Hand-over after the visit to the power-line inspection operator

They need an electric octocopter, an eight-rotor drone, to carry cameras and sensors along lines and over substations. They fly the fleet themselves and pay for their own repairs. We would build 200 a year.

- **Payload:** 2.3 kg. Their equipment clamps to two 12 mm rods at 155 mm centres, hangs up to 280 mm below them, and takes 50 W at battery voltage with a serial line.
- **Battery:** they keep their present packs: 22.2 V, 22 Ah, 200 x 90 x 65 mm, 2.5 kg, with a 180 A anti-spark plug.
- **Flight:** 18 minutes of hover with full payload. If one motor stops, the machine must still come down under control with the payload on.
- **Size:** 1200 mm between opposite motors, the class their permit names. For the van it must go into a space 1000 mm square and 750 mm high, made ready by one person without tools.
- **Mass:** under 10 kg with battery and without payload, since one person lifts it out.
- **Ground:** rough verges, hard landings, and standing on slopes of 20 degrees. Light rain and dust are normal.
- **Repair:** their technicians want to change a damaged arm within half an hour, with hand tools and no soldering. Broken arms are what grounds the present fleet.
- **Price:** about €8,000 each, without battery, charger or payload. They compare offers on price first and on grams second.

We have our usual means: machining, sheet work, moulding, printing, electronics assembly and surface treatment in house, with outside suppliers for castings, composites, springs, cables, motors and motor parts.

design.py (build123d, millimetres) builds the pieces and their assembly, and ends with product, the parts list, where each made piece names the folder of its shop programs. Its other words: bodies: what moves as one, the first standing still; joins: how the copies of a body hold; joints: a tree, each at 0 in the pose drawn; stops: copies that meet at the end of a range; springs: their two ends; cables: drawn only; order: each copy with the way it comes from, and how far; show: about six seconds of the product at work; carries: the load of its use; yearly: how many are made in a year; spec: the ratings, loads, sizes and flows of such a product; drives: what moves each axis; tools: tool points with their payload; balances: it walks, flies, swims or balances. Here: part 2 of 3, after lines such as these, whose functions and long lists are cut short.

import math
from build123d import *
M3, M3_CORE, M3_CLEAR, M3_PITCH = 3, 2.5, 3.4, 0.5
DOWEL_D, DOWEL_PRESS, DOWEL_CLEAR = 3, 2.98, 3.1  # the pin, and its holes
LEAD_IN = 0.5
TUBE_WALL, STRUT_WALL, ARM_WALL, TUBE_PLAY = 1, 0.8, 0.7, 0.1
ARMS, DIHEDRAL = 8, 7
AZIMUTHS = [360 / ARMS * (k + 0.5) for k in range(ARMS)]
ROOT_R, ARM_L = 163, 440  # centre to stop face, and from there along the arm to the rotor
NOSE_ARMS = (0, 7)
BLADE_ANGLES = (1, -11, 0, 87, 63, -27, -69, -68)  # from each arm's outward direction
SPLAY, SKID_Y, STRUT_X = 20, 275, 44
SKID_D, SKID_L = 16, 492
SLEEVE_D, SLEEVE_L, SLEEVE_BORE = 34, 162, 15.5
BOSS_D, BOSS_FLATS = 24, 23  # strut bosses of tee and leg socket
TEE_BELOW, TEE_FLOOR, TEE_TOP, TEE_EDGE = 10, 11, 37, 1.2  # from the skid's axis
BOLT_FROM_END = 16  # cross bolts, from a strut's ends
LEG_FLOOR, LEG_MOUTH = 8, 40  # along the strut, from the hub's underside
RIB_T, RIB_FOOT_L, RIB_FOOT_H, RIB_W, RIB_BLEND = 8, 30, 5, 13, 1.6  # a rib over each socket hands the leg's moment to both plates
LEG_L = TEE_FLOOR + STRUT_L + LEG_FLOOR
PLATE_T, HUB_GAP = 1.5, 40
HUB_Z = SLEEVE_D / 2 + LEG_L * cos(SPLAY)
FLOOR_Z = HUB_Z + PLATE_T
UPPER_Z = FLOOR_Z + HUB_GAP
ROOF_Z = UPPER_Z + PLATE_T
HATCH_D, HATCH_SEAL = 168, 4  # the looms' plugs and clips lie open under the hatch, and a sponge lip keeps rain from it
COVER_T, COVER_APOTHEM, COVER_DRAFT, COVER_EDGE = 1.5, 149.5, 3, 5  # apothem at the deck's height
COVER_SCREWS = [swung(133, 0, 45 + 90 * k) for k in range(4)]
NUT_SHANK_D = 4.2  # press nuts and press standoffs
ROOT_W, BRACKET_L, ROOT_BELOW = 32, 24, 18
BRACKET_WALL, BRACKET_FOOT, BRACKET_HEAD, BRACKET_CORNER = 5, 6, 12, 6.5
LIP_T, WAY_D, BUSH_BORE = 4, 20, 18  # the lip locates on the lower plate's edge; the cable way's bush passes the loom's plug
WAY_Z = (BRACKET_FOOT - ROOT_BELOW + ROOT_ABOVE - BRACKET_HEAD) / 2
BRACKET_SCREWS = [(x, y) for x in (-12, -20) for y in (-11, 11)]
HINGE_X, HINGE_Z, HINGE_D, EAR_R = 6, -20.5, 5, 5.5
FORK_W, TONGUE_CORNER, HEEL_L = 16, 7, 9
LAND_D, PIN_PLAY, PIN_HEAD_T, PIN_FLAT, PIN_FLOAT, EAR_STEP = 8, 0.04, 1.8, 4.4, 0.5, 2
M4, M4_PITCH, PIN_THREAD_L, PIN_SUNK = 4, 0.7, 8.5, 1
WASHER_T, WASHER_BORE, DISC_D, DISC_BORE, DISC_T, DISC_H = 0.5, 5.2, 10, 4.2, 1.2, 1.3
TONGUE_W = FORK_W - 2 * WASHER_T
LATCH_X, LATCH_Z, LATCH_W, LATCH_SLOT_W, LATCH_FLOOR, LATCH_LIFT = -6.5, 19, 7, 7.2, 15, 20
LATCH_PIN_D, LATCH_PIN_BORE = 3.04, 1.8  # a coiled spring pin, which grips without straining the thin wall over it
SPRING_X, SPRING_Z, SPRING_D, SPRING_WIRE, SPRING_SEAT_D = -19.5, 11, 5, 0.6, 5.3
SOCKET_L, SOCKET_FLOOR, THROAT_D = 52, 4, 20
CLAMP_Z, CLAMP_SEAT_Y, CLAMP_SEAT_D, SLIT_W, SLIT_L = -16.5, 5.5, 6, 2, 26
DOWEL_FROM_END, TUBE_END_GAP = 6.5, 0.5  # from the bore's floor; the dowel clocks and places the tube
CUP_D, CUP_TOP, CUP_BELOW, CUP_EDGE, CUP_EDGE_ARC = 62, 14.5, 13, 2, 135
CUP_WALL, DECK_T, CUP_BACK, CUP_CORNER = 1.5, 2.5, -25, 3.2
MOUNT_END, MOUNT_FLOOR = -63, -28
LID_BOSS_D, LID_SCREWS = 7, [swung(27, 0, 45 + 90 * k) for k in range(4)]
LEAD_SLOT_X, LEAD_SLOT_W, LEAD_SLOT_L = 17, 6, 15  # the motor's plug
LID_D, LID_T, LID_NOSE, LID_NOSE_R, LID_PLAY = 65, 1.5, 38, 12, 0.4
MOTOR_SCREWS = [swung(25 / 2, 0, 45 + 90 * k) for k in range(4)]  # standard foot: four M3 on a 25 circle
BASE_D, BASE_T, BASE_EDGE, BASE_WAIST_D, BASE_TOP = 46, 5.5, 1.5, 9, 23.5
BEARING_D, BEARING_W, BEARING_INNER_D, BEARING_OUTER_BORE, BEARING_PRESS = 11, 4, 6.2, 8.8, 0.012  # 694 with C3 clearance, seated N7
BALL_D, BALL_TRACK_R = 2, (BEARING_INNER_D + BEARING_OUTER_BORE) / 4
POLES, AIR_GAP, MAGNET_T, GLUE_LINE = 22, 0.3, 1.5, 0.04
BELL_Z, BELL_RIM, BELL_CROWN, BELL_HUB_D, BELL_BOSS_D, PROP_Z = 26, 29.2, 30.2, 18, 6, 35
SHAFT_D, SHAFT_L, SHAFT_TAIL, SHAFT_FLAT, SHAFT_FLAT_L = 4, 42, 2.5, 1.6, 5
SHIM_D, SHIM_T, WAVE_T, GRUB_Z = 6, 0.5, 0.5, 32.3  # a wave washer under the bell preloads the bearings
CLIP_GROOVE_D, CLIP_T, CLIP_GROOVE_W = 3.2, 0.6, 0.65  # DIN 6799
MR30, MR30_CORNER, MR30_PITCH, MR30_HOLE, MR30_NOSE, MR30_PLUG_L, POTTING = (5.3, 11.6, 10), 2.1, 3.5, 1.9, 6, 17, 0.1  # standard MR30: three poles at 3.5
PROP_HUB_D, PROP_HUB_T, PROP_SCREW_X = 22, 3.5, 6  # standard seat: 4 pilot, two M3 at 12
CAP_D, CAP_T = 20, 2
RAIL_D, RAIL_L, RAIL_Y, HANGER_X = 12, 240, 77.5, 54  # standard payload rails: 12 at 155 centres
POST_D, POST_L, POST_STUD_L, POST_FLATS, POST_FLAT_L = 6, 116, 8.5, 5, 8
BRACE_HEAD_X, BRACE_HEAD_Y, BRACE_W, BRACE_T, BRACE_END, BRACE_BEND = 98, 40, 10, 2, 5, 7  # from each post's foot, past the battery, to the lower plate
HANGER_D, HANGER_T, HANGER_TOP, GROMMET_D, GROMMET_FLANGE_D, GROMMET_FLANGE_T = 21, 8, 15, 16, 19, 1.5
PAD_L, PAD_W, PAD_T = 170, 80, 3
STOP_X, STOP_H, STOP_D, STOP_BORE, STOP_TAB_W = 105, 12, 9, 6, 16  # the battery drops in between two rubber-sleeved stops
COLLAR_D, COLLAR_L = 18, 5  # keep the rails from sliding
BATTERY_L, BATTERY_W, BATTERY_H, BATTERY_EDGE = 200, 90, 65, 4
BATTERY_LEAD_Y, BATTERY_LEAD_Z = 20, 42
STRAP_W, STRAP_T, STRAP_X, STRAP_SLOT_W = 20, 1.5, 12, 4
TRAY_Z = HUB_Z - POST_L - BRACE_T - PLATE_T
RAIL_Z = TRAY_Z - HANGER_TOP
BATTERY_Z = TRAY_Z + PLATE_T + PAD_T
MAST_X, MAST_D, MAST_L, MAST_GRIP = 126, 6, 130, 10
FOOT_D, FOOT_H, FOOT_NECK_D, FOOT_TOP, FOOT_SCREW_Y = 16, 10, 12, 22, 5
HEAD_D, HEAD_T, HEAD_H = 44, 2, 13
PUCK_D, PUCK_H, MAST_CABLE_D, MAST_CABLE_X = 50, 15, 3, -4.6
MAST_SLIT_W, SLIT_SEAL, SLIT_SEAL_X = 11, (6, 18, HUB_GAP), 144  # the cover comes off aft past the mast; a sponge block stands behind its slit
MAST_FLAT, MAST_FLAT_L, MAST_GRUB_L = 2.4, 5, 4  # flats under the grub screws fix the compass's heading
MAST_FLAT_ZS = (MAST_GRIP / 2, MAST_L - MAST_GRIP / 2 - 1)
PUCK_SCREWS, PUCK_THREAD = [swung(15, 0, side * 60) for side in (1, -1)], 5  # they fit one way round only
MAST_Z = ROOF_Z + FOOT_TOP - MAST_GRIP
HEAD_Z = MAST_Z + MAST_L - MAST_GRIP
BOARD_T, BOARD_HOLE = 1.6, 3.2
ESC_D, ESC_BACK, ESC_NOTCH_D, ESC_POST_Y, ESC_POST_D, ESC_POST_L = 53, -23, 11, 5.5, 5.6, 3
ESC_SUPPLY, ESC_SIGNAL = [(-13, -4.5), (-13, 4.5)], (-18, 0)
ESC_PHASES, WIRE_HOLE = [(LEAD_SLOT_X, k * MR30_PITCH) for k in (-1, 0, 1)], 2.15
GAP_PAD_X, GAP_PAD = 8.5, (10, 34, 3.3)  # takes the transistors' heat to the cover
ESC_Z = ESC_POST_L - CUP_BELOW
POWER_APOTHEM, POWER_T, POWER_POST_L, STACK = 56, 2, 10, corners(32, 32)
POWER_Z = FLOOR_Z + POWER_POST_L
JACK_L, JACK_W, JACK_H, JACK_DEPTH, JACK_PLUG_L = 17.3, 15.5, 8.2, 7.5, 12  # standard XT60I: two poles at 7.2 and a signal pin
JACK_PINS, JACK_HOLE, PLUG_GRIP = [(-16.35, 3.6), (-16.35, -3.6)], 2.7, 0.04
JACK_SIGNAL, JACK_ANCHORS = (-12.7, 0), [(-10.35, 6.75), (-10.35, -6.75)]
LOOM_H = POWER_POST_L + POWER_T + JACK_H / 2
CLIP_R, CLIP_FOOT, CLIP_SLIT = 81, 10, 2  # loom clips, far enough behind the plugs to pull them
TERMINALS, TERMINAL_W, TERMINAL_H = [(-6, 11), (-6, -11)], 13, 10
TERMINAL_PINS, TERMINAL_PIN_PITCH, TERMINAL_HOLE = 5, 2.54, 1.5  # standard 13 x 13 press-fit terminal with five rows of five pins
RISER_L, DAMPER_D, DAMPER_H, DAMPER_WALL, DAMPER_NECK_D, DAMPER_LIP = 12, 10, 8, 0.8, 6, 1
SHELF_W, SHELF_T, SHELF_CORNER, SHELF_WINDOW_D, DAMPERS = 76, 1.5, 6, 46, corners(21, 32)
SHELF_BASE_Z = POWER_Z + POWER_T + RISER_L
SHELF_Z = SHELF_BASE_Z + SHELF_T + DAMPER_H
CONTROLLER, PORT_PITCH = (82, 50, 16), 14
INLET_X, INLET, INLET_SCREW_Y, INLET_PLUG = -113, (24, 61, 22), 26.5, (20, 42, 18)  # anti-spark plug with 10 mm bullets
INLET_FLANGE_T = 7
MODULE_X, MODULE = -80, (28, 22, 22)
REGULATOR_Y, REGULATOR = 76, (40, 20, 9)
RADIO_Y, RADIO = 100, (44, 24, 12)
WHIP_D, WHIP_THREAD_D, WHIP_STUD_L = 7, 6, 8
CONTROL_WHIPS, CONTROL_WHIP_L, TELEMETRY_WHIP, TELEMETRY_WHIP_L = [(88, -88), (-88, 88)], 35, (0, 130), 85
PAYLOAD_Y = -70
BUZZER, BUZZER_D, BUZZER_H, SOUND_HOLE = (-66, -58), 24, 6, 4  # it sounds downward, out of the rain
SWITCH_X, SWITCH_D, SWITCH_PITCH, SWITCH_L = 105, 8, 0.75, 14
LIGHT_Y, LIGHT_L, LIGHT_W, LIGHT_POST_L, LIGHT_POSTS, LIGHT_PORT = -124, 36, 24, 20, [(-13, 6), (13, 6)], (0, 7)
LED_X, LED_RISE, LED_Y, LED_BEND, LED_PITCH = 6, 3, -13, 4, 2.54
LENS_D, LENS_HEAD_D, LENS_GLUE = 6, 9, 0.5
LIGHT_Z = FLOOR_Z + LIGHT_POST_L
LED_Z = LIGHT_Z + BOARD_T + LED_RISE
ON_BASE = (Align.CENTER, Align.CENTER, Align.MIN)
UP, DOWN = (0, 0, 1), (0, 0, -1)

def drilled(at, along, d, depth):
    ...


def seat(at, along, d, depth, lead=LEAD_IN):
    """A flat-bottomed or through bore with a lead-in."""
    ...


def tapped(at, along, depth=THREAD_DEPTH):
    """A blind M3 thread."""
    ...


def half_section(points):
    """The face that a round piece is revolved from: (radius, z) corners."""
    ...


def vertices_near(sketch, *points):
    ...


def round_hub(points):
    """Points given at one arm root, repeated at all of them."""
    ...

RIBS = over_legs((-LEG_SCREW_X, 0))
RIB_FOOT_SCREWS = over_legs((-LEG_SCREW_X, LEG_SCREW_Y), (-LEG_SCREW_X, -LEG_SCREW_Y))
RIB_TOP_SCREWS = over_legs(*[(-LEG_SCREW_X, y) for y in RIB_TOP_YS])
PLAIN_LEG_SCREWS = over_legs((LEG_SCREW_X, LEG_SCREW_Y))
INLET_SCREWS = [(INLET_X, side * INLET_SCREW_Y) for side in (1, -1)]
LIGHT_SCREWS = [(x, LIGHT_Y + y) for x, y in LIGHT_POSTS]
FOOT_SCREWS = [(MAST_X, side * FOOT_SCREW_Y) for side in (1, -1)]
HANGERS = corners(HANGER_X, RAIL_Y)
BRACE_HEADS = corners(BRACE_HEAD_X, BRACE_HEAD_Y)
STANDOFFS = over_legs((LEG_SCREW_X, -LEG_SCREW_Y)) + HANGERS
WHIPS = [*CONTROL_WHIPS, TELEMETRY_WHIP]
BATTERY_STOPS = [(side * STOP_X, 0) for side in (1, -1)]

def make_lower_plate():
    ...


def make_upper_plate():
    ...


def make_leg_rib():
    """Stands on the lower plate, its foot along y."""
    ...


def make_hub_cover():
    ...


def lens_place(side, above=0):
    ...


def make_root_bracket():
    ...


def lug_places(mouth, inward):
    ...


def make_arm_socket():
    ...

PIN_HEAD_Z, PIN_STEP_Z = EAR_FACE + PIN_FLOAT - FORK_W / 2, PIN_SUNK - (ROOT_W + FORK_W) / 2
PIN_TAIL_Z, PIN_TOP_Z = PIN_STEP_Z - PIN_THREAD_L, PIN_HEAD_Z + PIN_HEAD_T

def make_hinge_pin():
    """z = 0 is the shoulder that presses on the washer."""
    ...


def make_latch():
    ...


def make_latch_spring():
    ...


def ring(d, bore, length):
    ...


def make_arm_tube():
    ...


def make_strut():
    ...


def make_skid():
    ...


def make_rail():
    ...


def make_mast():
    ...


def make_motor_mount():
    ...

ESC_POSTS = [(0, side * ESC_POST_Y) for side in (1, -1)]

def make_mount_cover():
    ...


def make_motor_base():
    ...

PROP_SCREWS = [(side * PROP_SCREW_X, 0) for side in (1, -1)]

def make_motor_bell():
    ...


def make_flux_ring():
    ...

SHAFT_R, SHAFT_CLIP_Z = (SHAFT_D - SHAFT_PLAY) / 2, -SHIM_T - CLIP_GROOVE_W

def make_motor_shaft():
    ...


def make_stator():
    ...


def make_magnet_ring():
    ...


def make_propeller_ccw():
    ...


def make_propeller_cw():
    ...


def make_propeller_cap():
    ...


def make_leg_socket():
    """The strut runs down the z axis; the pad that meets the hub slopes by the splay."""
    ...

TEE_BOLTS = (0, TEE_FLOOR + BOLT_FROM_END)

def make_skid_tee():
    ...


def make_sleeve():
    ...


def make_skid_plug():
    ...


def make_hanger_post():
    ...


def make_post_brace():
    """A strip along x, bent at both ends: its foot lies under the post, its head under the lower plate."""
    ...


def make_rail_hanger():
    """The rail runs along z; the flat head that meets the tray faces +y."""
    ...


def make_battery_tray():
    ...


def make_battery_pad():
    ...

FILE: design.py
def make_battery():
    with BuildPart() as battery:
        Box(BATTERY_L, BATTERY_W, BATTERY_H, align=ON_BASE)
        fillet(battery.edges(), BATTERY_EDGE)
        # seams of the casing's end caps
        with BuildSketch(*[Plane.YZ.offset(side * 0.3 * BATTERY_L) for side in (1, -1)]):
            with Locations((0, BATTERY_H / 2)):
                Rectangle(2 * BATTERY_W, 2 * BATTERY_H)
                RectangleRounded(BATTERY_W - 1.6, BATTERY_H - 1.6, BATTERY_EDGE, mode=Mode.SUBTRACT)
        extrude(amount=0.75, both=True, mode=Mode.SUBTRACT)
        # charge gauge with its button
        with BuildSketch(Plane.YZ.offset(BATTERY_L / 2)):
            with Locations((0, BATTERY_H / 2)):
                RectangleRounded(BATTERY_W / 2, BATTERY_H / 2, 5)
                Circle(6, mode=Mode.SUBTRACT)
        extrude(amount=-1.5, mode=Mode.SUBTRACT)
        with BuildSketch(Plane.YZ.offset(-BATTERY_L / 2)):
            with Locations(*[(side * BATTERY_LEAD_Y, BATTERY_LEAD_Z) for side in (1, -1)]):
                Circle(5)
        extrude(amount=-3)
    return battery.part


def make_strap():
    height = PLATE_T + PAD_T + BATTERY_H
    with BuildPart() as strap:
        with BuildSketch(Plane.YZ) as sketch:
            with Locations((0, -STRAP_T)):
                RectangleRounded(BATTERY_W + 2 * STRAP_T, height + 2 * STRAP_T, STRAP_T, align=(Align.CENTER, Align.MIN))
            with Locations((0, height)):
                Rectangle(BATTERY_W * 2 / 3, 2 * STRAP_T, align=(Align.CENTER, Align.MIN))
            Rectangle(BATTERY_W, height, align=(Align.CENTER, Align.MIN), mode=Mode.SUBTRACT)
        extrude(amount=STRAP_W / 2, both=True)
    return strap.part


def make_grommet():
    half, bore = HANGER_T / 2, RAIL_D / 2 - 0.1
    side = [(GROMMET_D / 2, half), (GROMMET_FLANGE_D / 2, half), (GROMMET_FLANGE_D / 2, half + GROMMET_FLANGE_T), (bore + LEAD_IN, half + GROMMET_FLANGE_T), (bore, half)]
    with BuildPart() as grommet:
        revolve(half_section(side + [(r, -z) for r, z in reversed(side)]), Axis.Z)
    return grommet.part


# Antenna

MAST_BORE = MAST_D + TUBE_PLAY
FOOT_GRUB_Z, HEAD_GRUB_Z = MAST_Z + MAST_FLAT_ZS[0] - ROOF_Z, MAST_Z + MAST_FLAT_ZS[1] - HEAD_Z
FOOT_OUTSIDE = [(FOOT_D / 2, 0), (FOOT_D / 2, FOOT_H), (FOOT_NECK_D / 2, FOOT_H + 2.5), (FOOT_NECK_D / 2, FOOT_TOP - LEAD_IN), (FOOT_NECK_D / 2 - LEAD_IN, FOOT_TOP)]
HEAD_OUTSIDE = [(FOOT_NECK_D / 2 - LEAD_IN, 0), (FOOT_NECK_D / 2, LEAD_IN), (FOOT_NECK_D / 2, HEAD_H - HEAD_T - 3), (FOOT_NECK_D / 2 + 3, HEAD_H - HEAD_T),
                (HEAD_D / 2, HEAD_H - HEAD_T), (HEAD_D / 2, HEAD_H)]


def make_mast_foot():
    with BuildPart() as foot:
        revolve(half_section([(0, 0), *FOOT_OUTSIDE, (0, FOOT_TOP)]), Axis.Z)
        seat((0, 0, FOOT_TOP), DOWN, MAST_BORE, MAST_GRIP, 0.3)
        drilled((0, 0, FOOT_GRUB_Z), (1, 0, 0), M3, FOOT_D)
        for side in (1, -1):
            tapped((0, side * FOOT_SCREW_Y, 0), UP)
    return foot.part


def make_mast_head():
    with BuildPart() as head:
        revolve(half_section([(0, 0), *HEAD_OUTSIDE, (0, HEAD_H)]), Axis.Z)
        seat((0, 0, 0), UP, MAST_BORE, MAST_GRIP, 0.3)
        drilled((0, 0, HEAD_GRUB_Z), (1, 0, 0), M3, FOOT_D)
        for x, y in PUCK_SCREWS:
            drilled((x, y, HEAD_H), DOWN, BOARD_HOLE, HEAD_T)
    return head.part


def make_cable_tie():
    """Round the mast and the antenna's cable."""
    length = MAST_D / 2 - MAST_CABLE_X + MAST_CABLE_D
    with BuildPart() as tie:
        with BuildSketch(), Locations(((MAST_D - length) / 2, 0)):
            SlotOverall(length + 2, MAST_D + 2)
            Rectangle(4, MAST_D / 2 + 4, align=(Align.CENTER, Align.MIN))
            SlotOverall(length, MAST_D, mode=Mode.SUBTRACT)
        extrude(amount=2.5)
    return tie.part


def make_antenna():
    with BuildPart() as puck:
        with BuildSketch(Plane.XZ) as sketch:
            Polygon((0, 0), (PUCK_D / 2 - 2, 0), (PUCK_D / 2, 3), (PUCK_D / 2 - 2, PUCK_H - 2), (PUCK_D / 6, PUCK_H), (0, PUCK_H), align=None)
            fillet(vertices_near(sketch, (PUCK_D / 2 - 2, PUCK_H - 2)), 8)
        revolve(axis=Axis.Z)
        with Locations((-PUCK_D / 2 - 0.5, 0, 0)):
            Cylinder(3, 12)
        for x, y in PUCK_SCREWS:
            drilled((x, y, 0), UP, M3, PUCK_THREAD)
    return puck.part


# Boards

def make_speed_controller():
    with BuildPart() as board:
        with BuildSketch():
            Circle(ESC_D / 2)
            with Locations((ESC_BACK, 0)):
                Rectangle(ESC_D, ESC_D, align=(Align.MAX, Align.CENTER), mode=Mode.SUBTRACT)
            with Locations(*LID_SCREWS):
                Circle(ESC_NOTCH_D / 2, mode=Mode.SUBTRACT)
            with Locations(*ESC_POSTS):
                Circle(NUT_SHANK_D / 2, mode=Mode.SUBTRACT)
            with Locations(*ESC_SUPPLY):
                Circle(WIRE_HOLE / 2, mode=Mode.SUBTRACT)
            with Locations(*ESC_PHASES):
                Circle(MR30_HOLE / 2, mode=Mode.SUBTRACT)
        extrude(amount=BOARD_T)
    return board.part


def make_power_board():
    with BuildPart() as board:
        with BuildSketch():
            RegularPolygon(POWER_APOTHEM, ARMS, major_radius=False)
            with Locations(*STACK):
                Circle(BOARD_HOLE / 2, mode=Mode.SUBTRACT)
            with PolarLocations(POWER_APOTHEM, ARMS, AZIMUTHS[0]):
                with Locations(*JACK_PINS):
                    Circle(JACK_HOLE / 2, mode=Mode.SUBTRACT)
                with Locations(JACK_SIGNAL):
                    SlotOverall(2, 1, rotation=90, mode=Mode.SUBTRACT)
                with Locations(*JACK_ANCHORS):
                    SlotOverall(1.7, 0.6, mode=Mode.SUBTRACT)
            with Locations(*TERMINALS), GridLocations(TERMINAL_PIN_PITCH, TERMINAL_PIN_PITCH, TERMINAL_PINS, TERMINAL_PINS):
                Circle(TERMINAL_HOLE / 2, mode=Mode.SUBTRACT)
        extrude(amount=POWER_T)
    return board.part


def make_light_board():
    with BuildPart() as board:
        with BuildSketch():
            RectangleRounded(LIGHT_L, LIGHT_W, 2)
            with Locations(*LIGHT_POSTS):
                Circle(BOARD_HOLE / 2, mode=Mode.SUBTRACT)
        extrude(amount=BOARD_T)
    return board.part


def make_controller_tray():
    """Used twice: on the risers, and over the dampers."""
    with BuildPart() as tray:
        with BuildSketch():
            RectangleRounded(SHELF_W, SHELF_W, SHELF_CORNER)
            Circle(SHELF_WINDOW_D / 2, mode=Mode.SUBTRACT)
            with Locations(*STACK):
                Circle(M3_CLEAR / 2, mode=Mode.SUBTRACT)
            with Locations(*DAMPERS):
                Circle(DAMPER_NECK_D / 2, mode=Mode.SUBTRACT)
        extrude(amount=SHELF_T)
    return tray.part


# Bought parts

def hex_key(at, across, depth):
    with BuildSketch(Plane.XY.offset(at)) as socket:
        RegularPolygon(across / 2, 6, major_radius=False)
    extrude(socket.sketch, -depth, mode=Mode.SUBTRACT)


def shank(length):
    return [(0, -length), (M3 / 2 - 0.35, -length), (M3 / 2, 0.35 - length), (M3 / 2, 0)]


def make_button_screw(length):
    with BuildPart() as screw:
        revolve(half_section(shank(length) + [(2.85, 0), (2.85, 0.25), (2.4, 0.95), (1.3, 1.65), (0, 1.65)]), Axis.Z)
        hex_key(1.65, 2, 1.1)
    return screw.part


def make_cap_screw(length):
    with BuildPart() as screw:
        revolve(half_section(shank(length) + [(2.75, 0), (2.75, 2.7), (2.5, 3), (0, 3)]), Axis.Z)
        hex_key(3, 2.5, 1.6)
    return screw.part


def make_grub_screw(length):
    with BuildPart() as screw:
        revolve(half_section(shank(length) + [(0, 0)]), Axis.Z)
        hex_key(0, 1.5, 1.9)
    return screw.part


def make_lock_nut(d=M3, across=5.5, body=2.4, height=4):
    with BuildPart() as nut:
        with BuildSketch():
            RegularPolygon(across / 2, 6, major_radius=False)
        extrude(amount=body)
        Cylinder(across / 2 - 0.15, height, align=ON_BASE)
        drilled((0, 0, 0), UP, d, height)
    return nut.part


def make_outer_ring():
    with BuildPart() as outer:
        add(ring(BEARING_D, BEARING_OUTER_BORE, BEARING_W))
        with Locations((0, 0, BEARING_W / 2)):
            Torus(BALL_TRACK_R, BALL_D / 2)
    return outer.part


def make_inner_ring():
    with BuildPart() as inner:
        add(ring(BEARING_INNER_D, SHAFT_D, BEARING_W))
        with Locations((0, 0, BEARING_W / 2)):
            Torus(BALL_TRACK_R, BALL_D / 2 + 0.01, mode=Mode.SUBTRACT)
    return inner.part


def make_disc_springs():
    """A nested pair as it sits, nearly flat, its rim on z = 0."""
    with BuildPart() as discs:
        revolve(half_section([(DISC_D / 2 - 0.5, 0), (DISC_D / 2, 0), (DISC_D / 2, DISC_T), (DISC_BORE / 2 + 1, DISC_H), (DISC_BORE / 2, DISC_H),
                              (DISC_BORE / 2, DISC_H - DISC_T)]), Axis.Z)
    return discs.part


def make_press_nut():
    with BuildPart() as nut:
        revolve(half_section([(M3 / 2, -0.9), ((NUT_SHANK_D - GLUE_LINE) / 2, -0.9), ((NUT_SHANK_D - GLUE_LINE) / 2, 0), (3.15, 0), (3.15, 1.5), (M3 / 2, 1.5)]), Axis.Z)
    return nut.part


def make_board_standoff():
    """z = 0 is the board's underside; the knurled shank broaches into its hole."""
    knurl, top = NUT_SHANK_D / 2 + 0.04, BOARD_T - 0.1
    with BuildPart() as standoff:
        revolve(half_section([(M3 / 2, -ESC_POST_L), (ESC_POST_D / 2, -ESC_POST_L), (ESC_POST_D / 2, 0), (knurl, 0), (knurl, top), (M3 / 2, top)]), Axis.Z)
    return standoff.part


def make_dowel(length):
    with BuildPart() as dowel:
        Cylinder(DOWEL_D / 2, length, align=ON_BASE)
        chamfer(dowel.edges().filter_by(GeomType.CIRCLE), 0.3)
    return dowel.part


def make_clip():
    with BuildPart() as clip:
        with BuildSketch():
            Circle(3.5)
            Circle(CLIP_GROOVE_D / 2, mode=Mode.SUBTRACT)
            Polygon((0, -1.1), (4, -2.1), (4, 2.1), (0, 1.1), align=None, mode=Mode.SUBTRACT)
        extrude(amount=CLIP_T)
    return clip.part


STUD_L = 6


def spacer_threads(length, stud):
    """M3 in the top of a spacer, and a stud or a second M3 below."""
    deep = min(7, length / 2)
    thread = lambda male, a, b: {"male": male, "d": M3, "pitch": M3_PITCH, "from": [0, 0, a], "to": [0, 0, b]}
    if not stud and deep == length / 2:
        return [thread(False, length, 0)]
    return [thread(False, length, length - deep), thread(True, 0, -STUD_L) if stud else thread(False, 0, deep)]


def make_spacer(length, stud=False):
    with BuildPart() as spacer:
        with BuildSketch():
            RegularPolygon(5.5 / 2, 6, major_radius=False)
        extrude(amount=length)
        for thread in spacer_threads(length, stud):
            a, b = thread["from"][2], thread["to"][2]
            with Locations((0, 0, (a + b) / 2)):
                Cylinder(M3 / 2, abs(a - b), mode=Mode.ADD if thread["male"] else Mode.SUBTRACT)
    return spacer.part


def make_damper():
    """A hollow ball whose necks are buttoned into the two trays; z = 0 is its middle."""
    half, neck, bore = DAMPER_H / 2, DAMPER_NECK_D / 2, DAMPER_NECK_D / 2 - 1.5
    lip = half + SHELF_T
    side = [(bore + 0.5, half - 1), (bore, half), (bore, lip + DAMPER_LIP), (neck, lip + DAMPER_LIP), (neck + DAMPER_LIP / 2, lip), (neck, lip), (neck, half),
            (neck + DAMPER_LIP / 2, half), (neck + DAMPER_LIP / 2, half - 0.5)]
    with BuildPart() as damper:
        with BuildSketch(Plane.XZ):
            with BuildLine():
                for way in (1, -1):
                    Polyline(*[(r, way * z) for r, z in side])
                for (r, z), belly in ((side[0], DAMPER_D / 2 - DAMPER_WALL), (side[-1], DAMPER_D / 2)):
                    ThreePointArc((r, z), (belly, 0), (r, -z))
            make_face()
        revolve(axis=Axis.Z)
    return damper.part


def make_block(size):
    with BuildPart() as block:
        Box(*size, align=ON_BASE)
    return block.part


def make_case(size, corner=3):
    """A cased electronic unit."""
    with BuildPart() as case:
        Box(*size, align=ON_BASE)
        fillet(case.edges().filter_by(Axis.Z), corner)
        chamfer(case.edges().group_by(Axis.Z)[-1], 0.8)
    return case.part


def make_flight_controller():
    length, width, height = CONTROLLER
    with BuildPart() as unit:
        add(make_case(CONTROLLER, 8))
        with Locations((0, 0, height)):
            with GridLocations(PORT_PITCH, width / 2, 5, 2):
                Box(10, 4.5, 4, mode=Mode.SUBTRACT)
    return unit.part


def keyed_outline(width, height):
    """A plug's section, with two corners cut off so that it fits one way only."""
    with BuildSketch() as sketch:
        Rectangle(width, height)
        chamfer(sketch.vertices().group_by(Axis.X)[-1], height / 4)
    return sketch.sketch


def make_arm_jack():
    """Right-angle board socket; its mouth is at x = 0 and faces +x."""
    with BuildPart() as jack:
        Box(JACK_L, JACK_W, JACK_H, align=(Align.MAX, Align.CENTER, Align.MIN))
        extrude(Plane.YZ * Pos(0, JACK_H / 2) * keyed_outline(JACK_W - 2, JACK_H - 2), -JACK_DEPTH, mode=Mode.SUBTRACT)
        with BuildSketch():
            with Locations(*JACK_PINS):
                Circle(JACK_HOLE / 2 - 0.1)
            with Locations(JACK_SIGNAL):
                Rectangle(0.6, 1.4)
            with Locations(*JACK_ANCHORS):
                Rectangle(1.2, 0.3)
        extrude(amount=-POWER_T - 1)
    return jack.part


def make_arm_plug():
    with BuildPart() as plug:
        Box(JACK_PLUG_L, JACK_W, JACK_H, align=(Align.MIN, Align.CENTER, Align.MIN))
        extrude(Plane.YZ * Pos(0, JACK_H / 2) * keyed_outline(JACK_W - 2 + PLUG_GRIP, JACK_H - 2 + PLUG_GRIP), -JACK_DEPTH)
    return plug.part


def motor_nose(grip=0):
    return Rot(0, 0, 90) * keyed_outline(MR30[1] - 2.6 + grip, MR30[0] - 1.8 + grip)


def make_motor_socket():
    """Upright board socket."""
    with BuildPart() as socket:
        with BuildSketch():
            RectangleRounded(*MR30[:2], MR30_CORNER)
        extrude(amount=MR30[2])
        extrude(Pos(0, 0, MR30[2]) * motor_nose(), -MR30_NOSE, mode=Mode.SUBTRACT)
        with BuildSketch(), GridLocations(0, MR30_PITCH, 1, 3):
            Circle(MR30_HOLE / 2 - 0.15)
        extrude(amount=-BOARD_T - 1)
    return socket.part


def make_motor_plug():
    with BuildPart() as plug:
        with BuildSketch():
            RectangleRounded(*MR30[:2], MR30_CORNER)
        extrude(amount=MR30_PLUG_L)
        extrude(motor_nose(PLUG_GRIP), -MR30_NOSE)
    return plug.part


def inlet_nose(grip=0):
    return Rot(0, 0, 90) * keyed_outline(INLET_PLUG[1] - 2 + grip, INLET_PLUG[0] - 2 + grip)


def make_inlet():
    """Panel socket, mouth downward; its leads leave the solder cups sideways under a boot"""
    with BuildPart() as inlet:
        Box(*INLET[:2], INLET_FLANGE_T, align=ON_BASE)
        Box(INLET[0], INLET_PLUG[1] + 3, INLET[2], align=ON_BASE)
        extrude(inlet_nose(), 10, mode=Mode.SUBTRACT)
        for side in (1, -1):
            drilled((0, side * INLET_SCREW_Y, 0), UP, M3, INLET_FLANGE_T)
    return inlet.part


def make_battery_plug():
    with BuildPart() as plug:
        with BuildSketch():
            RectangleRounded(*INLET_PLUG[:2], 2)
        extrude(amount=-INLET_PLUG[2])
        extrude(inlet_nose(PLUG_GRIP), 10)
    return plug.part


def make_terminal():
    """With the lug and its screw under a rubber boot."""
    with BuildPart() as terminal:
        Box(TERMINAL_W, TERMINAL_W, TERMINAL_H, align=ON_BASE)
        with Locations((0, 0, TERMINAL_H)):
            Cylinder(TERMINAL_W / 2 - 1, 4, align=ON_BASE)
        fillet(terminal.edges().sort_by(Axis.Z)[-1], 2)
        with BuildSketch(), GridLocations(TERMINAL_PIN_PITCH, TERMINAL_PIN_PITCH, TERMINAL_PINS, TERMINAL_PINS):
            Rectangle(1.1, 1.1)
        extrude(amount=-POWER_T - 1)
    return terminal.part


def make_buzzer():
    with BuildPart() as buzzer:
        Cylinder(BUZZER_D / 2, BUZZER_H, align=ON_BASE)
        drilled((0, 0, BUZZER_H), DOWN, 3, 2)
    return buzzer.part


def make_arming_switch():
    """Panel button with a threaded bush; z = 0 is the panel's face."""
    with BuildPart() as switch:
        revolve(half_section([(0, -SWITCH_L), (SWITCH_D / 2, -SWITCH_L), (SWITCH_D / 2, 0), (5.5, 0), (5.5, 1.5), (2.5, 1.5), (2.5, 4), (0, 4)]), Axis.Z)
    return switch.part


def make_payload_socket():
    """Panel socket with a threaded bush; z = 0 is the panel's face."""
    with BuildPart() as socket:
        revolve(half_section([(0, -SWITCH_L), (SWITCH_D / 2, -SWITCH_L), (SWITCH_D / 2, 0), (5.5, 0), (5.5, 2), (2.8, 2), (2.8, -5), (0, -5)]), Axis.Z)
    return socket.part


def make_whip(length):
    """Panel aerial with a threaded bush; z = 0 is the panel's face."""
    bush, r = WHIP_THREAD_D / 2, WHIP_D / 2
    with BuildPart() as whip:
        revolve(half_section([(0, -WHIP_STUD_L), (bush, -WHIP_STUD_L), (bush, 0), (r + 1, 0), (r + 1, 5), (r, 7), (r - 1, length), (0, length)]), Axis.Z)
        fillet(whip.edges().sort_by(Axis.Z)[-1], 2)
    return whip.part


def make_thin_nut(d, across):
    with BuildPart() as nut:
        with BuildSketch():
            RegularPolygon(across / 2, 6, major_radius=False)
            Circle(d / 2, mode=Mode.SUBTRACT)
        extrude(amount=d / 2)
    return nut.part


def make_rail_collar():
    with BuildPart() as collar:
        add(ring(COLLAR_D, RAIL_D, COLLAR_L))
        Box(COLLAR_D, 1, COLLAR_L, align=(Align.MIN, Align.CENTER, Align.MIN), mode=Mode.SUBTRACT)
    return collar.part


def make_cable_clip():
    """A stand-off clip on an adhesive foot; the loom is pushed through the slit into its eye, which lies along x."""
    with BuildPart() as clip:
        Box(CLIP_FOOT, CLIP_FOOT, 1.5, align=ON_BASE)
        with BuildSketch(Plane.YZ):
            Rectangle(3, LOOM_H, align=(Align.CENTER, Align.MIN))
            with Locations((0, LOOM_H)):
                SlotOverall(12, 6)
                SlotOverall(9.2, 3.2, mode=Mode.SUBTRACT)
                Rectangle(CLIP_SLIT, JACK_H, align=(Align.CENTER, Align.MIN), mode=Mode.SUBTRACT)
        extrude(amount=1.5, both=True)
    return clip.part


def make_loom_grommet():
    """Split, so that it opens over the loom."""
    with BuildPart() as grommet:
        add(ring(WAY_D + 0.3, BUSH_BORE, BRACKET_WALL))
        Box(WAY_D, 0.3, BRACKET_WALL, align=(Align.MIN, Align.CENTER, Align.MIN), mode=Mode.SUBTRACT)
    return grommet.part


def make_led():
    """A 5 mm lamp along z, its leads bent down to the board at -y."""
    with BuildPart() as led:
        Cylinder(2.9, 1, align=ON_BASE)
        Cylinder(2.5, 8.6, align=ON_BASE)
        fillet(led.edges().sort_by(Axis.Z)[-1], 2.4)
        with BuildSketch(*[Plane.YZ.offset(side * LED_PITCH / 2) for side in (1, -1)]):
            Polygon((0.25, 0), (-0.25, 0), (-0.25, 0.25 - LED_BEND), (-LED_RISE, 0.25 - LED_BEND), (-LED_RISE, -0.25 - LED_BEND), (0.25, -0.25 - LED_BEND), align=None)
        extrude(amount=0.25, both=True)
    return led.part


def make_lens():
    with BuildPart() as lens:
        with BuildSketch(Plane.XZ) as sketch:
            stem = (LENS_D - GLUE_LINE) / 2
            Polygon((0, -COVER_T), (stem, -COVER_T), (stem, LENS_GLUE), (LENS_HEAD_D / 2, LENS_GLUE), (LENS_HEAD_D / 2, 2.5), (0, 2.5), align=None)
            fillet(vertices_near(sketch, (LENS_HEAD_D / 2, 2.5)), 2)
        revolve(axis=Axis.Z)
    return lens.part


# Where things stand

def facing(at, along):
    """A place whose z axis points along the given way."""
    return Location(Plane(at, z_dir=along))


def spots(points, z, along=UP):
    return [facing((x, y, z), along) for x, y in points]


def within(frames, *places):
    return [frame * place for frame in frames for place in places]


ROOTS = [Rot(0, 0, azimuth) * Pos(ROOT_R, 0, FLOOR_Z + ROOT_BELOW) for azimuth in AZIMUTHS]
BOOMS = within(ROOTS, Rot(0, -DIHEDRAL, 0))
MOUNTS = within(BOOMS, Pos(ARM_L, 0, 0))
MOTORS = within(MOUNTS, Pos(0, 0, CUP_TOP))
ROTORS = [motor * Rot(0, 0, angle) for motor, angle in zip(MOTORS, BLADE_ANGLES)]
JACKS = [Rot(0, 0, azimuth) * Pos(POWER_APOTHEM, 0, POWER_Z + POWER_T) for azimuth in AZIMUTHS]
LEGS = [Rot(0, 0, turn) * Pos(0, SKID_Y, SLEEVE_D / 2) * Rot(SPLAY, 0, 0) for turn in (0, 180)]
STRUTS = within(LEGS, Pos(STRUT_X, 0, 0), Pos(-STRUT_X, 0, 0))
SKID_ENDS = [facing((x, y, SLEEVE_D / 2), (x, 0, 0)) for x in (SKID_L / 2, -SKID_L / 2) for y in (SKID_Y, -SKID_Y)]
RINGS = [Pos(x, y, RAIL_Z) * Location(Plane.YZ) for x, y in HANGERS]
BRACES = [Pos(x, y, TRAY_Z + PLATE_T) * Rot(0, 0, math.degrees(math.atan2(v - y, u - x))) for (x, y), (u, v) in zip(HANGERS, BRACE_HEADS)]
BEARINGS = within(MOTORS, Pos(0, 0, 0), Pos(0, 0, BASE_TOP - BEARING_W))
SIDE = (0, 1, 0)
OUTWARD = [(side, 0, 0) for side in (1, -1)]
LEG_BOLT_Z = LEG_L - LEG_FLOOR - BOLT_FROM_END
COLLARS = [facing((x + math.copysign(HANGER_T / 2 + GROMMET_FLANGE_T, x), y, RAIL_Z), (x, 0, 0)) for x, y in HANGERS]
MOTOR_PLUG_Z = ESC_Z + BOARD_T + MR30[2]


def along_hinges(y, side=1):
    return within(ROOTS, Pos(HINGE_X, y, HINGE_Z) * Rot(-90 * side, 0, 0))


if __name__ == "__main__":
    button = {length: make_button_screw(length) for length in (5, 6, 8, 12, 30)}
    cap = {length: make_cap_screw(length) for length in (8, 12)}
    grub = {length: make_grub_screw(length) for length in (MAST_GRUB_L, 6)}
    dowel = {length: make_dowel(length) for length in (28, ROOT_W)}
    mount, sleeve, clip, nut, radio = make_motor_mount(), make_sleeve(), make_clip(), make_lock_nut(), make_case(RADIO)

    def copies(piece, places):
        return [place * piece for place in places]

    assembly = Compound(children=[
        Pos(0, 0, HUB_Z) * make_lower_plate(),  # Lower plate-1
        Pos(0, 0, UPPER_Z) * make_upper_plate(),  # Upper plate-1
        Pos(0, 0, ROOF_Z) * make_hub_cover(),  # Hub cover-1
        *copies(make_press_nut(), spots(COVER_SCREWS, UPPER_Z, DOWN)),  # Cover nut
        *copies(button[6], spots(COVER_SCREWS, ROOF_Z + COVER_T)),  # Cover screw
        Pos(0, 0, ROOF_Z) * ring(HATCH_D + 2 + 2 * HATCH_SEAL, HATCH_D + 2, HATCH_SEAL),  # Hatch lip-1
        Pos(SLIT_SEAL_X, 0, FLOOR_Z) * make_block(SLIT_SEAL),  # Slit baffle-1
        *copies(make_spacer(HUB_GAP, True), spots(STANDOFFS, FLOOR_Z)),  # Standoff
        *copies(button[6], spots(STANDOFFS, ROOF_Z)),  # Standoff screw
        *copies(make_leg_rib(), [Pos(x, y, FLOOR_Z) for x, y in RIBS]),  # Leg rib
        *copies(cap[12], spots(RIB_FOOT_SCREWS, FLOOR_Z + RIB_FOOT_H)),  # Rib foot screw
        *copies(button[8], spots(RIB_TOP_SCREWS, ROOF_Z)),  # Rib top screw
        *copies(make_root_bracket(), ROOTS),  # Root bracket
        *copies(button[6], spots(round_hub(BRACKET_SCREWS), HUB_Z, DOWN)),  # Lower screw
        *copies(button[6], spots(round_hub(BRACKET_SCREWS), ROOF_Z)),  # Upper screw
        *copies(make_loom_grommet(), within(ROOTS, Pos(-1, 0, WAY_Z) * Rot(0, -90, 0))),  # Loom grommet
        *copies(make_hinge_pin(), along_hinges(FORK_W / 2)),  # Hinge pin
        *copies(ring(LAND_D - 0.2, WASHER_BORE, WASHER_T), along_hinges(TONGUE_W / 2)),  # Land washer
        *copies(ring(2 * EAR_R, WASHER_BORE, WASHER_T), along_hinges(-FORK_W / 2)),  # Friction washer
        *copies(make_disc_springs(), along_hinges(-ROOT_W / 2, -1)),  # Disc spring pair
        *copies(make_lock_nut(M4, 7, 3.2, 5), along_hinges(-ROOT_W / 2 - DISC_H, -1)),  # Hinge nut
        *copies(make_latch(), within(ROOTS, Pos(LATCH_X, 0, LATCH_Z))),  # Latch
        *copies(ring(LATCH_PIN_D, LATCH_PIN_BORE, ROOT_W), within(ROOTS, facing((LATCH_X, -ROOT_W / 2, LATCH_Z), SIDE))),  # Latch pin
        *copies(make_latch_spring(), within(ROOTS, Pos(SPRING_X, 0, SPRING_Z))),  # Latch spring
        *copies(make_arm_socket(), BOOMS),  # Arm socket
        *copies(dowel[ROOT_W], within(BOOMS, facing((SOCKET_FLOOR + DOWEL_FROM_END, -ROOT_W / 2, 0), SIDE))),  # Socket dowel
        *copies(cap[12], within(BOOMS, *[facing((x, CLAMP_SEAT_Y, CLAMP_Z), SIDE) for x in lug_places(SOCKET_L, -1)])),  # Socket screw
        *copies(make_arm_tube(), within(BOOMS, Pos(SOCKET_FLOOR + TUBE_END_GAP, 0, 0) * Rot(0, 90, 0))),  # Arm tube
        *copies(mount, [MOUNTS[k] for k in NOSE_ARMS]),  # Nose motor mount
        *copies(mount, [MOUNTS[k] for k in range(ARMS) if k not in NOSE_ARMS]),  # Motor mount
        *copies(dowel[28], within(MOUNTS, facing((MOUNT_FLOOR - DOWEL_FROM_END, -14, 0), SIDE))),  # Mount dowel
        *copies(cap[12], within(MOUNTS, *[facing((x, CLAMP_SEAT_Y, CLAMP_Z), SIDE) for x in lug_places(MOUNT_END, 1)])),  # Mount screw
        *copies(make_mount_cover(), within(MOUNTS, Pos(0, 0, -CUP_BELOW - LID_T))),  # Mount cover
        *copies(button[6], within(MOUNTS, *spots(LID_SCREWS, -CUP_BELOW - LID_T, DOWN))),  # Mount cover screw
        *copies(make_board_standoff(), within(MOUNTS, *spots(ESC_POSTS, ESC_Z))),  # Board standoff
        *copies(make_speed_controller(), within(MOUNTS, Pos(0, 0, ESC_Z))),  # Speed controller
        *copies(button[6], within(MOUNTS, *spots(ESC_POSTS, -CUP_BELOW - LID_T, DOWN))),  # Board screw
        *copies(make_block(GAP_PAD), within(MOUNTS, Pos(GAP_PAD_X, 0, ESC_Z - GAP_PAD[2]))),  # Thermal pad
        *copies(make_motor_socket(), within(MOUNTS, Pos(LEAD_SLOT_X, 0, ESC_Z + BOARD_T))),  # Phase socket
        *copies(make_motor_plug(), within(MOUNTS, Pos(LEAD_SLOT_X, 0, MOTOR_PLUG_Z))),  # Phase plug
        *copies(make_motor_base(), MOTORS),  # Motor base
        *copies(cap[8], within(MOTORS, *spots(MOTOR_SCREWS, -DECK_T, DOWN))),  # Motor screw
        *copies(make_stator(), MOTORS),  # Stator
        *copies(make_outer_ring(), BEARINGS),  # Bearing outer ring
        *copies(make_inner_ring(), BEARINGS),  # Bearing inner ring
        *copies(make_motor_shaft(), ROTORS),  # Motor shaft
        *copies(ring(SHIM_D, SHAFT_D + 0.1, SHIM_T), within(ROTORS, Pos(0, 0, -SHIM_T))),  # Shaft shim
        *copies(clip, within(ROTORS, Pos(0, 0, SHAFT_CLIP_Z))),  # Shaft clip
        *copies(ring(SHIM_D, SHAFT_D + 0.1, WAVE_T), within(ROTORS, Pos(0, 0, BASE_TOP))),  # Wave washer
        *copies(make_motor_bell(), ROTORS),  # Motor bell
        *copies(grub[6], within(ROTORS, facing((0, SHAFT_FLAT + 6, GRUB_Z), SIDE))),  # Bell grub screw
        *copies(make_flux_ring(), ROTORS),  # Flux ring
        *copies(make_magnet_ring(), ROTORS),  # Magnet ring
        *copies(make_propeller_cw(), within(ROTORS[0::2], Pos(0, 0, PROP_Z))),  # Propeller CW
        *copies(make_propeller_ccw(), within(ROTORS[1::2], Pos(0, 0, PROP_Z))),  # Propeller CCW
        *copies(make_propeller_cap(), within(ROTORS, Pos(0, 0, PROP_Z + PROP_HUB_T))),  # Propeller cap

        *copies(button[12], within(ROTORS, *spots(PROP_SCREWS, PROP_Z + PROP_HUB_T + CAP_T))),  # Propeller screw
        *copies(make_leg_socket(), within(STRUTS, Pos(0, 0, LEG_L))),  # Leg socket
        *copies(button[8], spots(PLAIN_LEG_SCREWS, FLOOR_Z)),  # Leg screw
        *copies(make_strut(), within(STRUTS, Pos(0, 0, TEE_FLOOR))),  # Strut
        *copies(button[30], within(LEGS, *[facing((w[0] * (STRUT_X + BOSS_FLATS / 2), 0, LEG_BOLT_Z), w) for w in OUTWARD])),  # Leg bolt
        *copies(nut, within(LEGS, *[facing((w[0] * (STRUT_X - BOSS_FLATS / 2), 0, LEG_BOLT_Z), (-w[0], 0, 0)) for w in OUTWARD])),  # Leg nut
        *copies(make_skid_tee(), STRUTS),  # Skid tee
        *copies(button[30], within(STRUTS, *[facing((0, BOSS_FLATS / 2, z), SIDE) for z in TEE_BOLTS])),  # Tee bolt
        *copies(nut, within(STRUTS, *[facing((0, -BOSS_FLATS / 2, z), (0, -1, 0)) for z in TEE_BOLTS])),  # Tee nut
        *copies(make_skid(), within(LEGS, Pos(-SKID_L / 2, 0, 0) * Rot(0, 90, 0))),  # Skid
        *copies(sleeve, within(SKID_ENDS[:2], Pos(0, 0, -SLEEVE_L))),  # Nose sleeve
        *copies(sleeve, within(SKID_ENDS[2:], Pos(0, 0, -SLEEVE_L))),  # Tail sleeve
        *copies(make_skid_plug(), SKID_ENDS),  # Skid plug
        *copies(make_post_brace(), BRACES),  # Post brace
        *copies(button[8], spots(BRACE_HEADS, HUB_Z - BRACE_T, DOWN)),  # Brace screw
        *copies(nut, spots(BRACE_HEADS, FLOOR_Z)),  # Brace nut
        *copies(make_hanger_post(), spots(HANGERS, TRAY_Z + PLATE_T + BRACE_T)),  # Hanger post
        *copies(make_rail_hanger(), RINGS),  # Rail hanger
        *copies(make_grommet(), RINGS),  # Rail grommet
        *copies(make_rail(), [facing((-RAIL_L / 2, side * RAIL_Y, RAIL_Z), (1, 0, 0)) for side in (1, -1)]),  # Rail
        *copies(make_rail_collar(), COLLARS),  # Rail collar
        Pos(0, 0, TRAY_Z) * make_battery_tray(),  # Battery tray-1
        *copies(make_spacer(STOP_H), spots(BATTERY_STOPS, TRAY_Z + PLATE_T)),  # Pack stop
        *copies(ring(STOP_D, STOP_BORE, STOP_H), spots(BATTERY_STOPS, TRAY_Z + PLATE_T)),  # Stop sleeve
        *copies(button[6], spots(BATTERY_STOPS, TRAY_Z, DOWN)),  # Stop screw
        Pos(0, 0, TRAY_Z + PLATE_T) * make_battery_pad(),  # Battery pad-1
        Pos(0, 0, BATTERY_Z) * make_battery(),  # Battery-1
        *copies(make_strap(), [Pos(side * STRAP_X, 0, TRAY_Z) for side in (1, -1)]),  # Battery strap
        Pos(INLET_X, 0, FLOOR_Z) * make_battery_plug(),  # Battery plug-1
        Pos(INLET_X, 0, FLOOR_Z) * make_inlet(),  # Battery socket-1
        *copies(button[8], spots(INLET_SCREWS, HUB_Z, DOWN)),  # Inlet screw
        Pos(MODULE_X, 0, FLOOR_Z) * make_case(MODULE),  # Power module-1
        Pos(0, REGULATOR_Y, FLOOR_Z) * make_case(REGULATOR),  # Regulator-1
        *copies(make_spacer(POWER_POST_L), spots(STACK, FLOOR_Z)),  # Stack post
        *copies(button[6], spots(STACK, HUB_Z, DOWN)),  # Stack screw
        Pos(0, 0, POWER_Z) * make_power_board(),  # Power board-1
        *copies(make_terminal(), spots(TERMINALS, POWER_Z + POWER_T)),  # Board terminal
        *copies(make_arm_jack(), JACKS),  # Loom socket
        *copies(make_arm_plug(), JACKS),  # Loom plug
        *copies(make_cable_clip(), [Rot(0, 0, azimuth) * Pos(CLIP_R, 0, FLOOR_Z) for azimuth in AZIMUTHS]),  # Loom cable clip
        *copies(make_spacer(RISER_L, True), spots(STACK, POWER_Z + POWER_T)),  # Riser
        *copies(make_damper(), spots(DAMPERS, SHELF_Z - DAMPER_H / 2)),  # Damper
        *copies(make_controller_tray(), [Pos(0, 0, SHELF_Z), Pos(0, 0, SHELF_BASE_Z)]),  # Controller tray
        *copies(button[5], spots(STACK, SHELF_BASE_Z + SHELF_T)),  # Tray screw
        Pos(0, 0, SHELF_Z + SHELF_T) * make_flight_controller(),  # Flight controller-1
        Pos(0, -RADIO_Y, FLOOR_Z) * radio,  # Receiver-1
        Pos(0, RADIO_Y, FLOOR_Z) * radio,  # Telemetry radio-1
        *copies(make_whip(CONTROL_WHIP_L), spots(CONTROL_WHIPS, HUB_Z, DOWN)),  # Control aerial
        facing((*TELEMETRY_WHIP, HUB_Z), DOWN) * make_whip(TELEMETRY_WHIP_L),  # Telemetry aerial-1
        *copies(make_thin_nut(WHIP_THREAD_D, 10), spots(WHIPS, FLOOR_Z)),  # Aerial nut
        facing((0, PAYLOAD_Y, HUB_Z), DOWN) * make_payload_socket(),  # Payload socket-1
        Pos(0, PAYLOAD_Y, FLOOR_Z) * make_thin_nut(SWITCH_D, 13),  # Payload nut-1
        facing((*BUZZER, FLOOR_Z + BUZZER_H), DOWN) * make_buzzer(),  # Buzzer-1
        facing((SWITCH_X, 0, HUB_Z), DOWN) * make_arming_switch(),  # Arming switch-1
        Pos(SWITCH_X, 0, FLOOR_Z) * make_thin_nut(SWITCH_D, 13),  # Switch nut-1
        *copies(make_spacer(LIGHT_POST_L), spots(LIGHT_SCREWS, FLOOR_Z)),  # Light post
        *copies(button[6], spots(LIGHT_SCREWS, HUB_Z, DOWN) + spots(LIGHT_SCREWS, LIGHT_Z + BOARD_T)),  # Light screw
        Pos(0, LIGHT_Y, LIGHT_Z) * make_light_board(),  # Light board-1
        *copies(make_led(), [Pos(side * LED_X, LIGHT_Y + LED_Y, LED_Z) * Rot(90, 0, 0) for side in (1, -1)]),  # Status LED
        *copies(make_lens(), [lens_place(side) for side in (1, -1)]),  # Lamp lens
        Pos(MAST_X, 0, ROOF_Z) * make_mast_foot(),  # Mast foot-1
        *copies(button[6], spots(FOOT_SCREWS, UPPER_Z, DOWN)),  # Mast screw
        Pos(MAST_X, 0, MAST_Z) * make_mast(),  # Mast-1
        Pos(MAST_X, 0, HEAD_Z) * make_mast_head(),  # Mast head-1
        *copies(grub[MAST_GRUB_L], [facing((MAST_X + MAST_FLAT + MAST_GRUB_L, 0, MAST_Z + z), (1, 0, 0)) for z in MAST_FLAT_ZS]),  # Mast grub screw
        Pos(MAST_X, 0, HEAD_Z + HEAD_H) * make_antenna(),  # GPS antenna-1
        *copies(button[6], within([Pos(MAST_X, 0, HEAD_Z)], *spots(PUCK_SCREWS, HEAD_H - HEAD_T, DOWN))),  # Puck screw
        Pos(MAST_X, 0, MAST_Z + MAST_L / 2) * make_cable_tie(),  # Mast cable tie-1
    ])


# The product

def one(name, k=0):
    return f"{name}-{k + 1}"


def some(name, count, k=0):
    """The k-th run of so many copies."""
    return [one(name, k * count + i) for i in range(count)]


def mount_of(k):
    return one("Nose motor mount", NOSE_ARMS.index(k)) if k in NOSE_ARMS else one("Motor mount", k - 1)


def propeller_of(k):
    return one("Propeller CCW" if k % 2 else "Propeller CW", k // 2)


def sense_of(k):
    return 1 if k % 2 else -1


def blades_at(k, angle):
    """The turn of a rotor that sets its blades at an angle to its arm."""
    return sense_of(k) * (angle - BLADE_ANGLES[k]) % 180


SLEEVES = some("Nose sleeve", 2) + some("Tail sleeve", 2)


def point(frame, *at):
    return [round(v, 3) for v in (frame * Pos(*at)).position]


def way(frame, *along):
    return [round(v, 5) for v in (frame * Pos(*along)).position - frame.position]


def made(name, material, finish, **more):
    return {name: {"folder": name.lower().replace(" ", "_"), "material": material, "finish": finish, **more}}


def bought(what, *names, **more):
    return {name: {"bought": what, **more} for name in names}


def unit(what, name, finish, material, grams, **more):
    return bought(what, name, finish=finish, material=material, grams=grams, **more)


def bush_thread(d, length):
    return [{"male": True, "d": d, "pitch": SWITCH_PITCH, "from": [0, 0, 0], "to": [0, 0, -length]}]


ALLOY, STRONG_ALLOY, LAMINATE = "aluminium 6061-T6", "aluminium 7075-T6", "phenolic laminate"
CARBON_PLATE = "carbon fibre"
CARBON_TUBE = "carbon fibre"
ANODISED, CARBON, BLACK = "#1d1f24 anodised", "#17181b plastic", "black plastic"

PIECES = {
    **made("Lower plate", CARBON_PLATE, CARBON), **made("Upper plate", CARBON_PLATE, CARBON),
    **made("Battery tray", CARBON_PLATE, CARBON), **made("Controller tray", LAMINATE, CARBON),
    **made("Hub cover", "ABS", "#24272c plastic"),
    **made("Root bracket", STRONG_ALLOY, ANODISED), **made("Arm socket", ALLOY, ANODISED), **made("Latch", STRONG_ALLOY, ANODISED),
    **made("Hinge pin", "stainless steel 420", "stainless steel",
           threads=[{"male": True, "d": M4, "pitch": M4_PITCH, "from": [0, 0, PIN_STEP_Z - 1.5 * M4_PITCH], "to": [0, 0, PIN_TAIL_Z]}]),
    **made("Latch spring", "stainless steel 304", "stainless steel"),
    **made("Arm tube", CARBON_TUBE, CARBON), **made("Strut", CARBON_TUBE, CARBON), **made("Skid", CARBON_TUBE, CARBON),
    **made("Rail", CARBON_TUBE, CARBON), **made("Mast", STRONG_ALLOY, ANODISED),
    **made("Motor mount", ALLOY, ANODISED), **made("Nose motor mount", ALLOY, "#d2492a anodised", folder="motor_mount"),
    **made("Mount cover", "aluminium 5052-H32", ANODISED),
    **made("Motor base", ALLOY, ANODISED), **made("Motor bell", ALLOY, ANODISED), **made("Propeller cap", ALLOY, "aluminium"),
    **made("Flux ring", "mild steel S235", "#1d1f24 paint"), **made("Motor shaft", "stainless steel 420", "stainless steel"),
    **made("Leg socket", ALLOY, ANODISED), **made("Leg rib", ALLOY, ANODISED), **made("Skid tee", ALLOY, ANODISED),
    **made("Nose sleeve", "foam", "#9c2230 foam", folder="sleeve"), **made("Tail sleeve", "foam", "#16191d foam", folder="sleeve"),
    **made("Skid plug", "rubber EPDM", "black rubber"),
    **made("Hanger post", STRONG_ALLOY, ANODISED, threads=[{"male": True, "d": M3, "pitch": M3_PITCH, "from": [0, 0, 0], "to": [0, 0, -POST_STUD_L]}]),
    **made("Rail hanger", ALLOY, ANODISED, threads=[{"male": False, "d": M3, "pitch": M3_PITCH, "from": [0, HANGER_TOP, 0], "to": [0, GROMMET_D / 2, 0]}]),
    **made("Post brace", "aluminium 5052-H32", ANODISED),
    **made("Battery pad", "rubber EPDM", "black rubber"),
    **made("Mast foot", ALLOY, ANODISED), **made("Mast head", ALLOY, ANODISED),
    **made("Speed controller", "FR4", "green plastic"), **made("Power board", "FR4", "green plastic"), **made("Light board", "FR4", "green plastic"),
    **bought("ISO7380 M3x5", "Tray screw", finish="blackened steel"),
    **bought("ISO7380 M3x6", "Cover screw", "Stack screw", "Light screw", "Mast screw", "Standoff screw", "Lower screw", "Upper screw", "Mount cover screw",
             "Stop screw", finish="blackened steel"),
    **bought("ISO7380 M3x6", "Board screw", "Puck screw", finish="stainless steel"),
    **bought("ISO7380 M3x8", "Inlet screw", "Leg screw", "Rib top screw", "Brace screw", finish="blackened steel"),
    **bought("ISO7380 M3x12", "Propeller screw", finish="stainless steel"),
    **bought("ISO7380 M3x30", "Leg bolt", "Tee bolt", finish="blackened steel"),
    **bought("ISO10511 M3", "Leg nut", "Tee nut", "Brace nut", finish="blackened steel"),
    **bought("ISO4762 M3x8", "Motor screw", finish="blackened steel"),
    **bought("ISO4762 M3x12", "Socket screw", "Mount screw", "Rib foot screw", finish="blackened steel"),
    **bought("ISO4026 M3x6", "Bell grub screw"), **bought("ISO4026 M3x4", "Mast grub screw"),
    **bought("ISO2338 3x32", "Socket dowel", finish="stainless steel"), **bought("ISO2338 3x28", "Mount dowel", finish="stainless steel"),
    **unit("coiled spring pin 3 x 32, ISO 8750", "Latch pin", "stainless steel", "stainless spring steel 301", 1.1),
    **bought("ISO10511 M4", "Hinge nut", finish="blackened steel"),
    **unit("two nested disc springs 10 x 4.2 x 0.6, 1000 N at 0.1 from flat", "Disc spring pair", "blackened steel", "stainless spring steel 301", 0.6),
    **unit("fibre friction washer 5.2 x 11 x 0.5", "Friction washer", BLACK, LAMINATE, 0.05),
    **unit("fibre friction washer 5.2 x 7.8 x 0.5", "Land washer", BLACK, LAMINATE, 0.02),
    **bought("DIN6799 3.2", "Shaft clip"),
    **unit("stainless press nut M3 with 4.2 shank, glued in", "Cover nut", "stainless steel", "stainless steel 303", 0.3,
           threads=[{"male": False, "d": M3, "pitch": M3_PITCH, "from": [0, 0, -0.9], "to": [0, 0, 1.5]}]),
    **unit("knurled broaching standoff M3 x 3 for circuit boards", "Board standoff", "stainless steel", "stainless steel 303", 0.5,
           threads=[{"male": False, "d": M3, "pitch": M3_PITCH, "from": [0, 0, -ESC_POST_L], "to": [0, 0, BOARD_T - 0.1]}]),
    **unit("nylon cable tie 2.5 x 100", "Mast cable tie", BLACK, "PA6", 0.2, flexible=True),
    **unit("ball bearing 694ZZ C3 4 x 11 x 4", "Bearing outer ring", "steel", "bearing steel 100Cr6", 1.2),
    **unit("ball bearing 694ZZ C3 4 x 11 x 4", "Bearing inner ring", "steel", "bearing steel 100Cr6", 0.5),
    **unit("shim washer 4 x 6 x 0.5", "Shaft shim", "brass", "brass C260", 0.06),
    **unit("wave washer 4.1 x 6, 0.8 high when free, 8 N at 0.5", "Wave washer", "steel", "stainless spring steel 301", 0.02),
    **unit("MR30 three-pole plug with sheath, 15 A, 30 A peak", "Phase plug", "yellow plastic", "PA6", 1.6),
    **unit("MR30 three-pole upright board socket, 15 A, 30 A peak", "Phase socket", "yellow plastic", "PA6", 1.2),
    **unit("silicone thermal gap pad 10 x 34 x 3.3, 3 W/m K", "Thermal pad", "grey rubber", "silicone", 3),
    **unit("frameless brushless motor 4114, 24 slots, 22 poles, 340 rpm/V, 22.2 V 490 W", "Stator", "copper", "copper", 88),
    **unit("frameless brushless motor 4114, 24 slots, 22 poles, 340 rpm/V, 22.2 V 490 W", "Magnet ring", "nickel", "NdFeB", 19),
    **unit("carbon propeller 16 x 5.4 inch, clockwise", "Propeller CW", CARBON, "carbon fibre", 28),
    **unit("carbon propeller 16 x 5.4 inch, anticlockwise", "Propeller CCW", CARBON, "carbon fibre", 28),
    **unit("hexagon spacer M3 x 40, male-female, 7075", "Standoff", ANODISED, STRONG_ALLOY, 2.8, threads=spacer_threads(HUB_GAP, True)),
    **unit("hexagon spacer M3 x 20, female", "Light post", ANODISED, ALLOY, 1.2, threads=spacer_threads(LIGHT_POST_L, False)),
    **unit("hexagon spacer M3 x 10, female", "Stack post", ANODISED, ALLOY, 0.5, threads=spacer_threads(POWER_POST_L, False)),
    **unit("hexagon spacer M3 x 12, male-female", "Riser", ANODISED, ALLOY, 0.8, threads=spacer_threads(RISER_L, True)),
    **unit("hexagon spacer M3 x 12, female", "Pack stop", ANODISED, ALLOY, 0.6, threads=spacer_threads(STOP_H, False)),
    **unit("rubber sleeve 6 x 9 x 12", "Stop sleeve", "black rubber", "rubber EPDM", 0.5),
    **unit("hollow silicone damping ball 10 x 8, 30 Shore A, 0.4 N/mm", "Damper", "blue rubber", "silicone", 0.4),
    **unit("self-adhesive sponge strip 4 x 4", "Hatch lip", "black foam", "foam", 1.5),
    **unit("self-adhesive sponge strip 18 x 6", "Slit baffle", "black foam", "foam", 0.7),
    **unit("nylon snap-grip collar clip 12 x 18 x 5", "Rail collar", BLACK, "PA6", 0.8),
    **unit("rubber grommet 12 x 16 x 8", "Rail grommet", "black rubber", "rubber EPDM", 1.4),
    **unit("lithium polymer battery pack 6S 22.2 V 22 Ah 25C with protection board and thermistor", "Battery", "#aeb5a8 plastic", "ABS", 2500),
    **unit("hook-and-loop battery strap 20 x 400", "Battery strap", "#22262e fabric", "fabric", 9, flexible=True),
    **unit("anti-spark battery plug, 10 mm bullets, 180 A, 300 A peak", "Battery plug", BLACK, "PA6", 32),
    **unit("anti-spark panel socket, 10 mm bullets, 180 A, 300 A peak", "Battery socket", BLACK, "PA6", 36,
           threads=[{"male": False, "d": M3, "pitch": M3_PITCH, "from": [0, side * INLET_SCREW_Y, 0], "to": [0, side * INLET_SCREW_Y, INLET_FLANGE_T]} for side in (1, -1)]),
    **unit("power module, 200 A current and voltage sensor with 5.3 V 3 A output", "Power module", BLACK, "ABS", 35),
    **unit("regulator module 22.2 V to 5 V 5 A", "Regulator", "blue plastic", "ABS", 18),
    **unit("press-fit board terminal M6, 13 x 13, 25 pins, 180 A, with lug and insulating boot", "Board terminal", "black rubber", "brass C360", 16),
    **unit("XT60I right-angle board socket, 30 A, 60 A peak", "Loom socket", "yellow plastic", "PA6", 4.5),
    **unit("XT60I cable plug, 30 A, 60 A peak", "Loom plug", "yellow plastic", "PA6", 4),
    **unit("four-pole panel socket, 5 A, for an 8 mm hole", "Payload socket", BLACK, "PA6", 3, threads=bush_thread(SWITCH_D, SWITCH_L)),
    **unit("quarter-wave panel aerial 2.4 GHz with coax lead", "Control aerial", BLACK, "ABS", 4, threads=bush_thread(WHIP_THREAD_D, WHIP_STUD_L)),
    **unit("quarter-wave panel aerial 915 MHz with coax lead", "Telemetry aerial", BLACK, "ABS", 7, threads=bush_thread(WHIP_THREAD_D, WHIP_STUD_L)),
    **bought("ISO4035 M6x0.75", "Aerial nut"),
    **unit("flight controller, 5 V 2.5 W, with gyroscopes, accelerometers, barometer and 8 motor outputs", "Flight controller", "#30343a plastic", "ABS", 40),
    **unit("radio receiver 2.4 GHz, 5 V 0.5 W", "Receiver", BLACK, "ABS", 15),
    **unit("telemetry radio 915 MHz, 5 V 0.5 W", "Telemetry radio", BLACK, "ABS", 20),
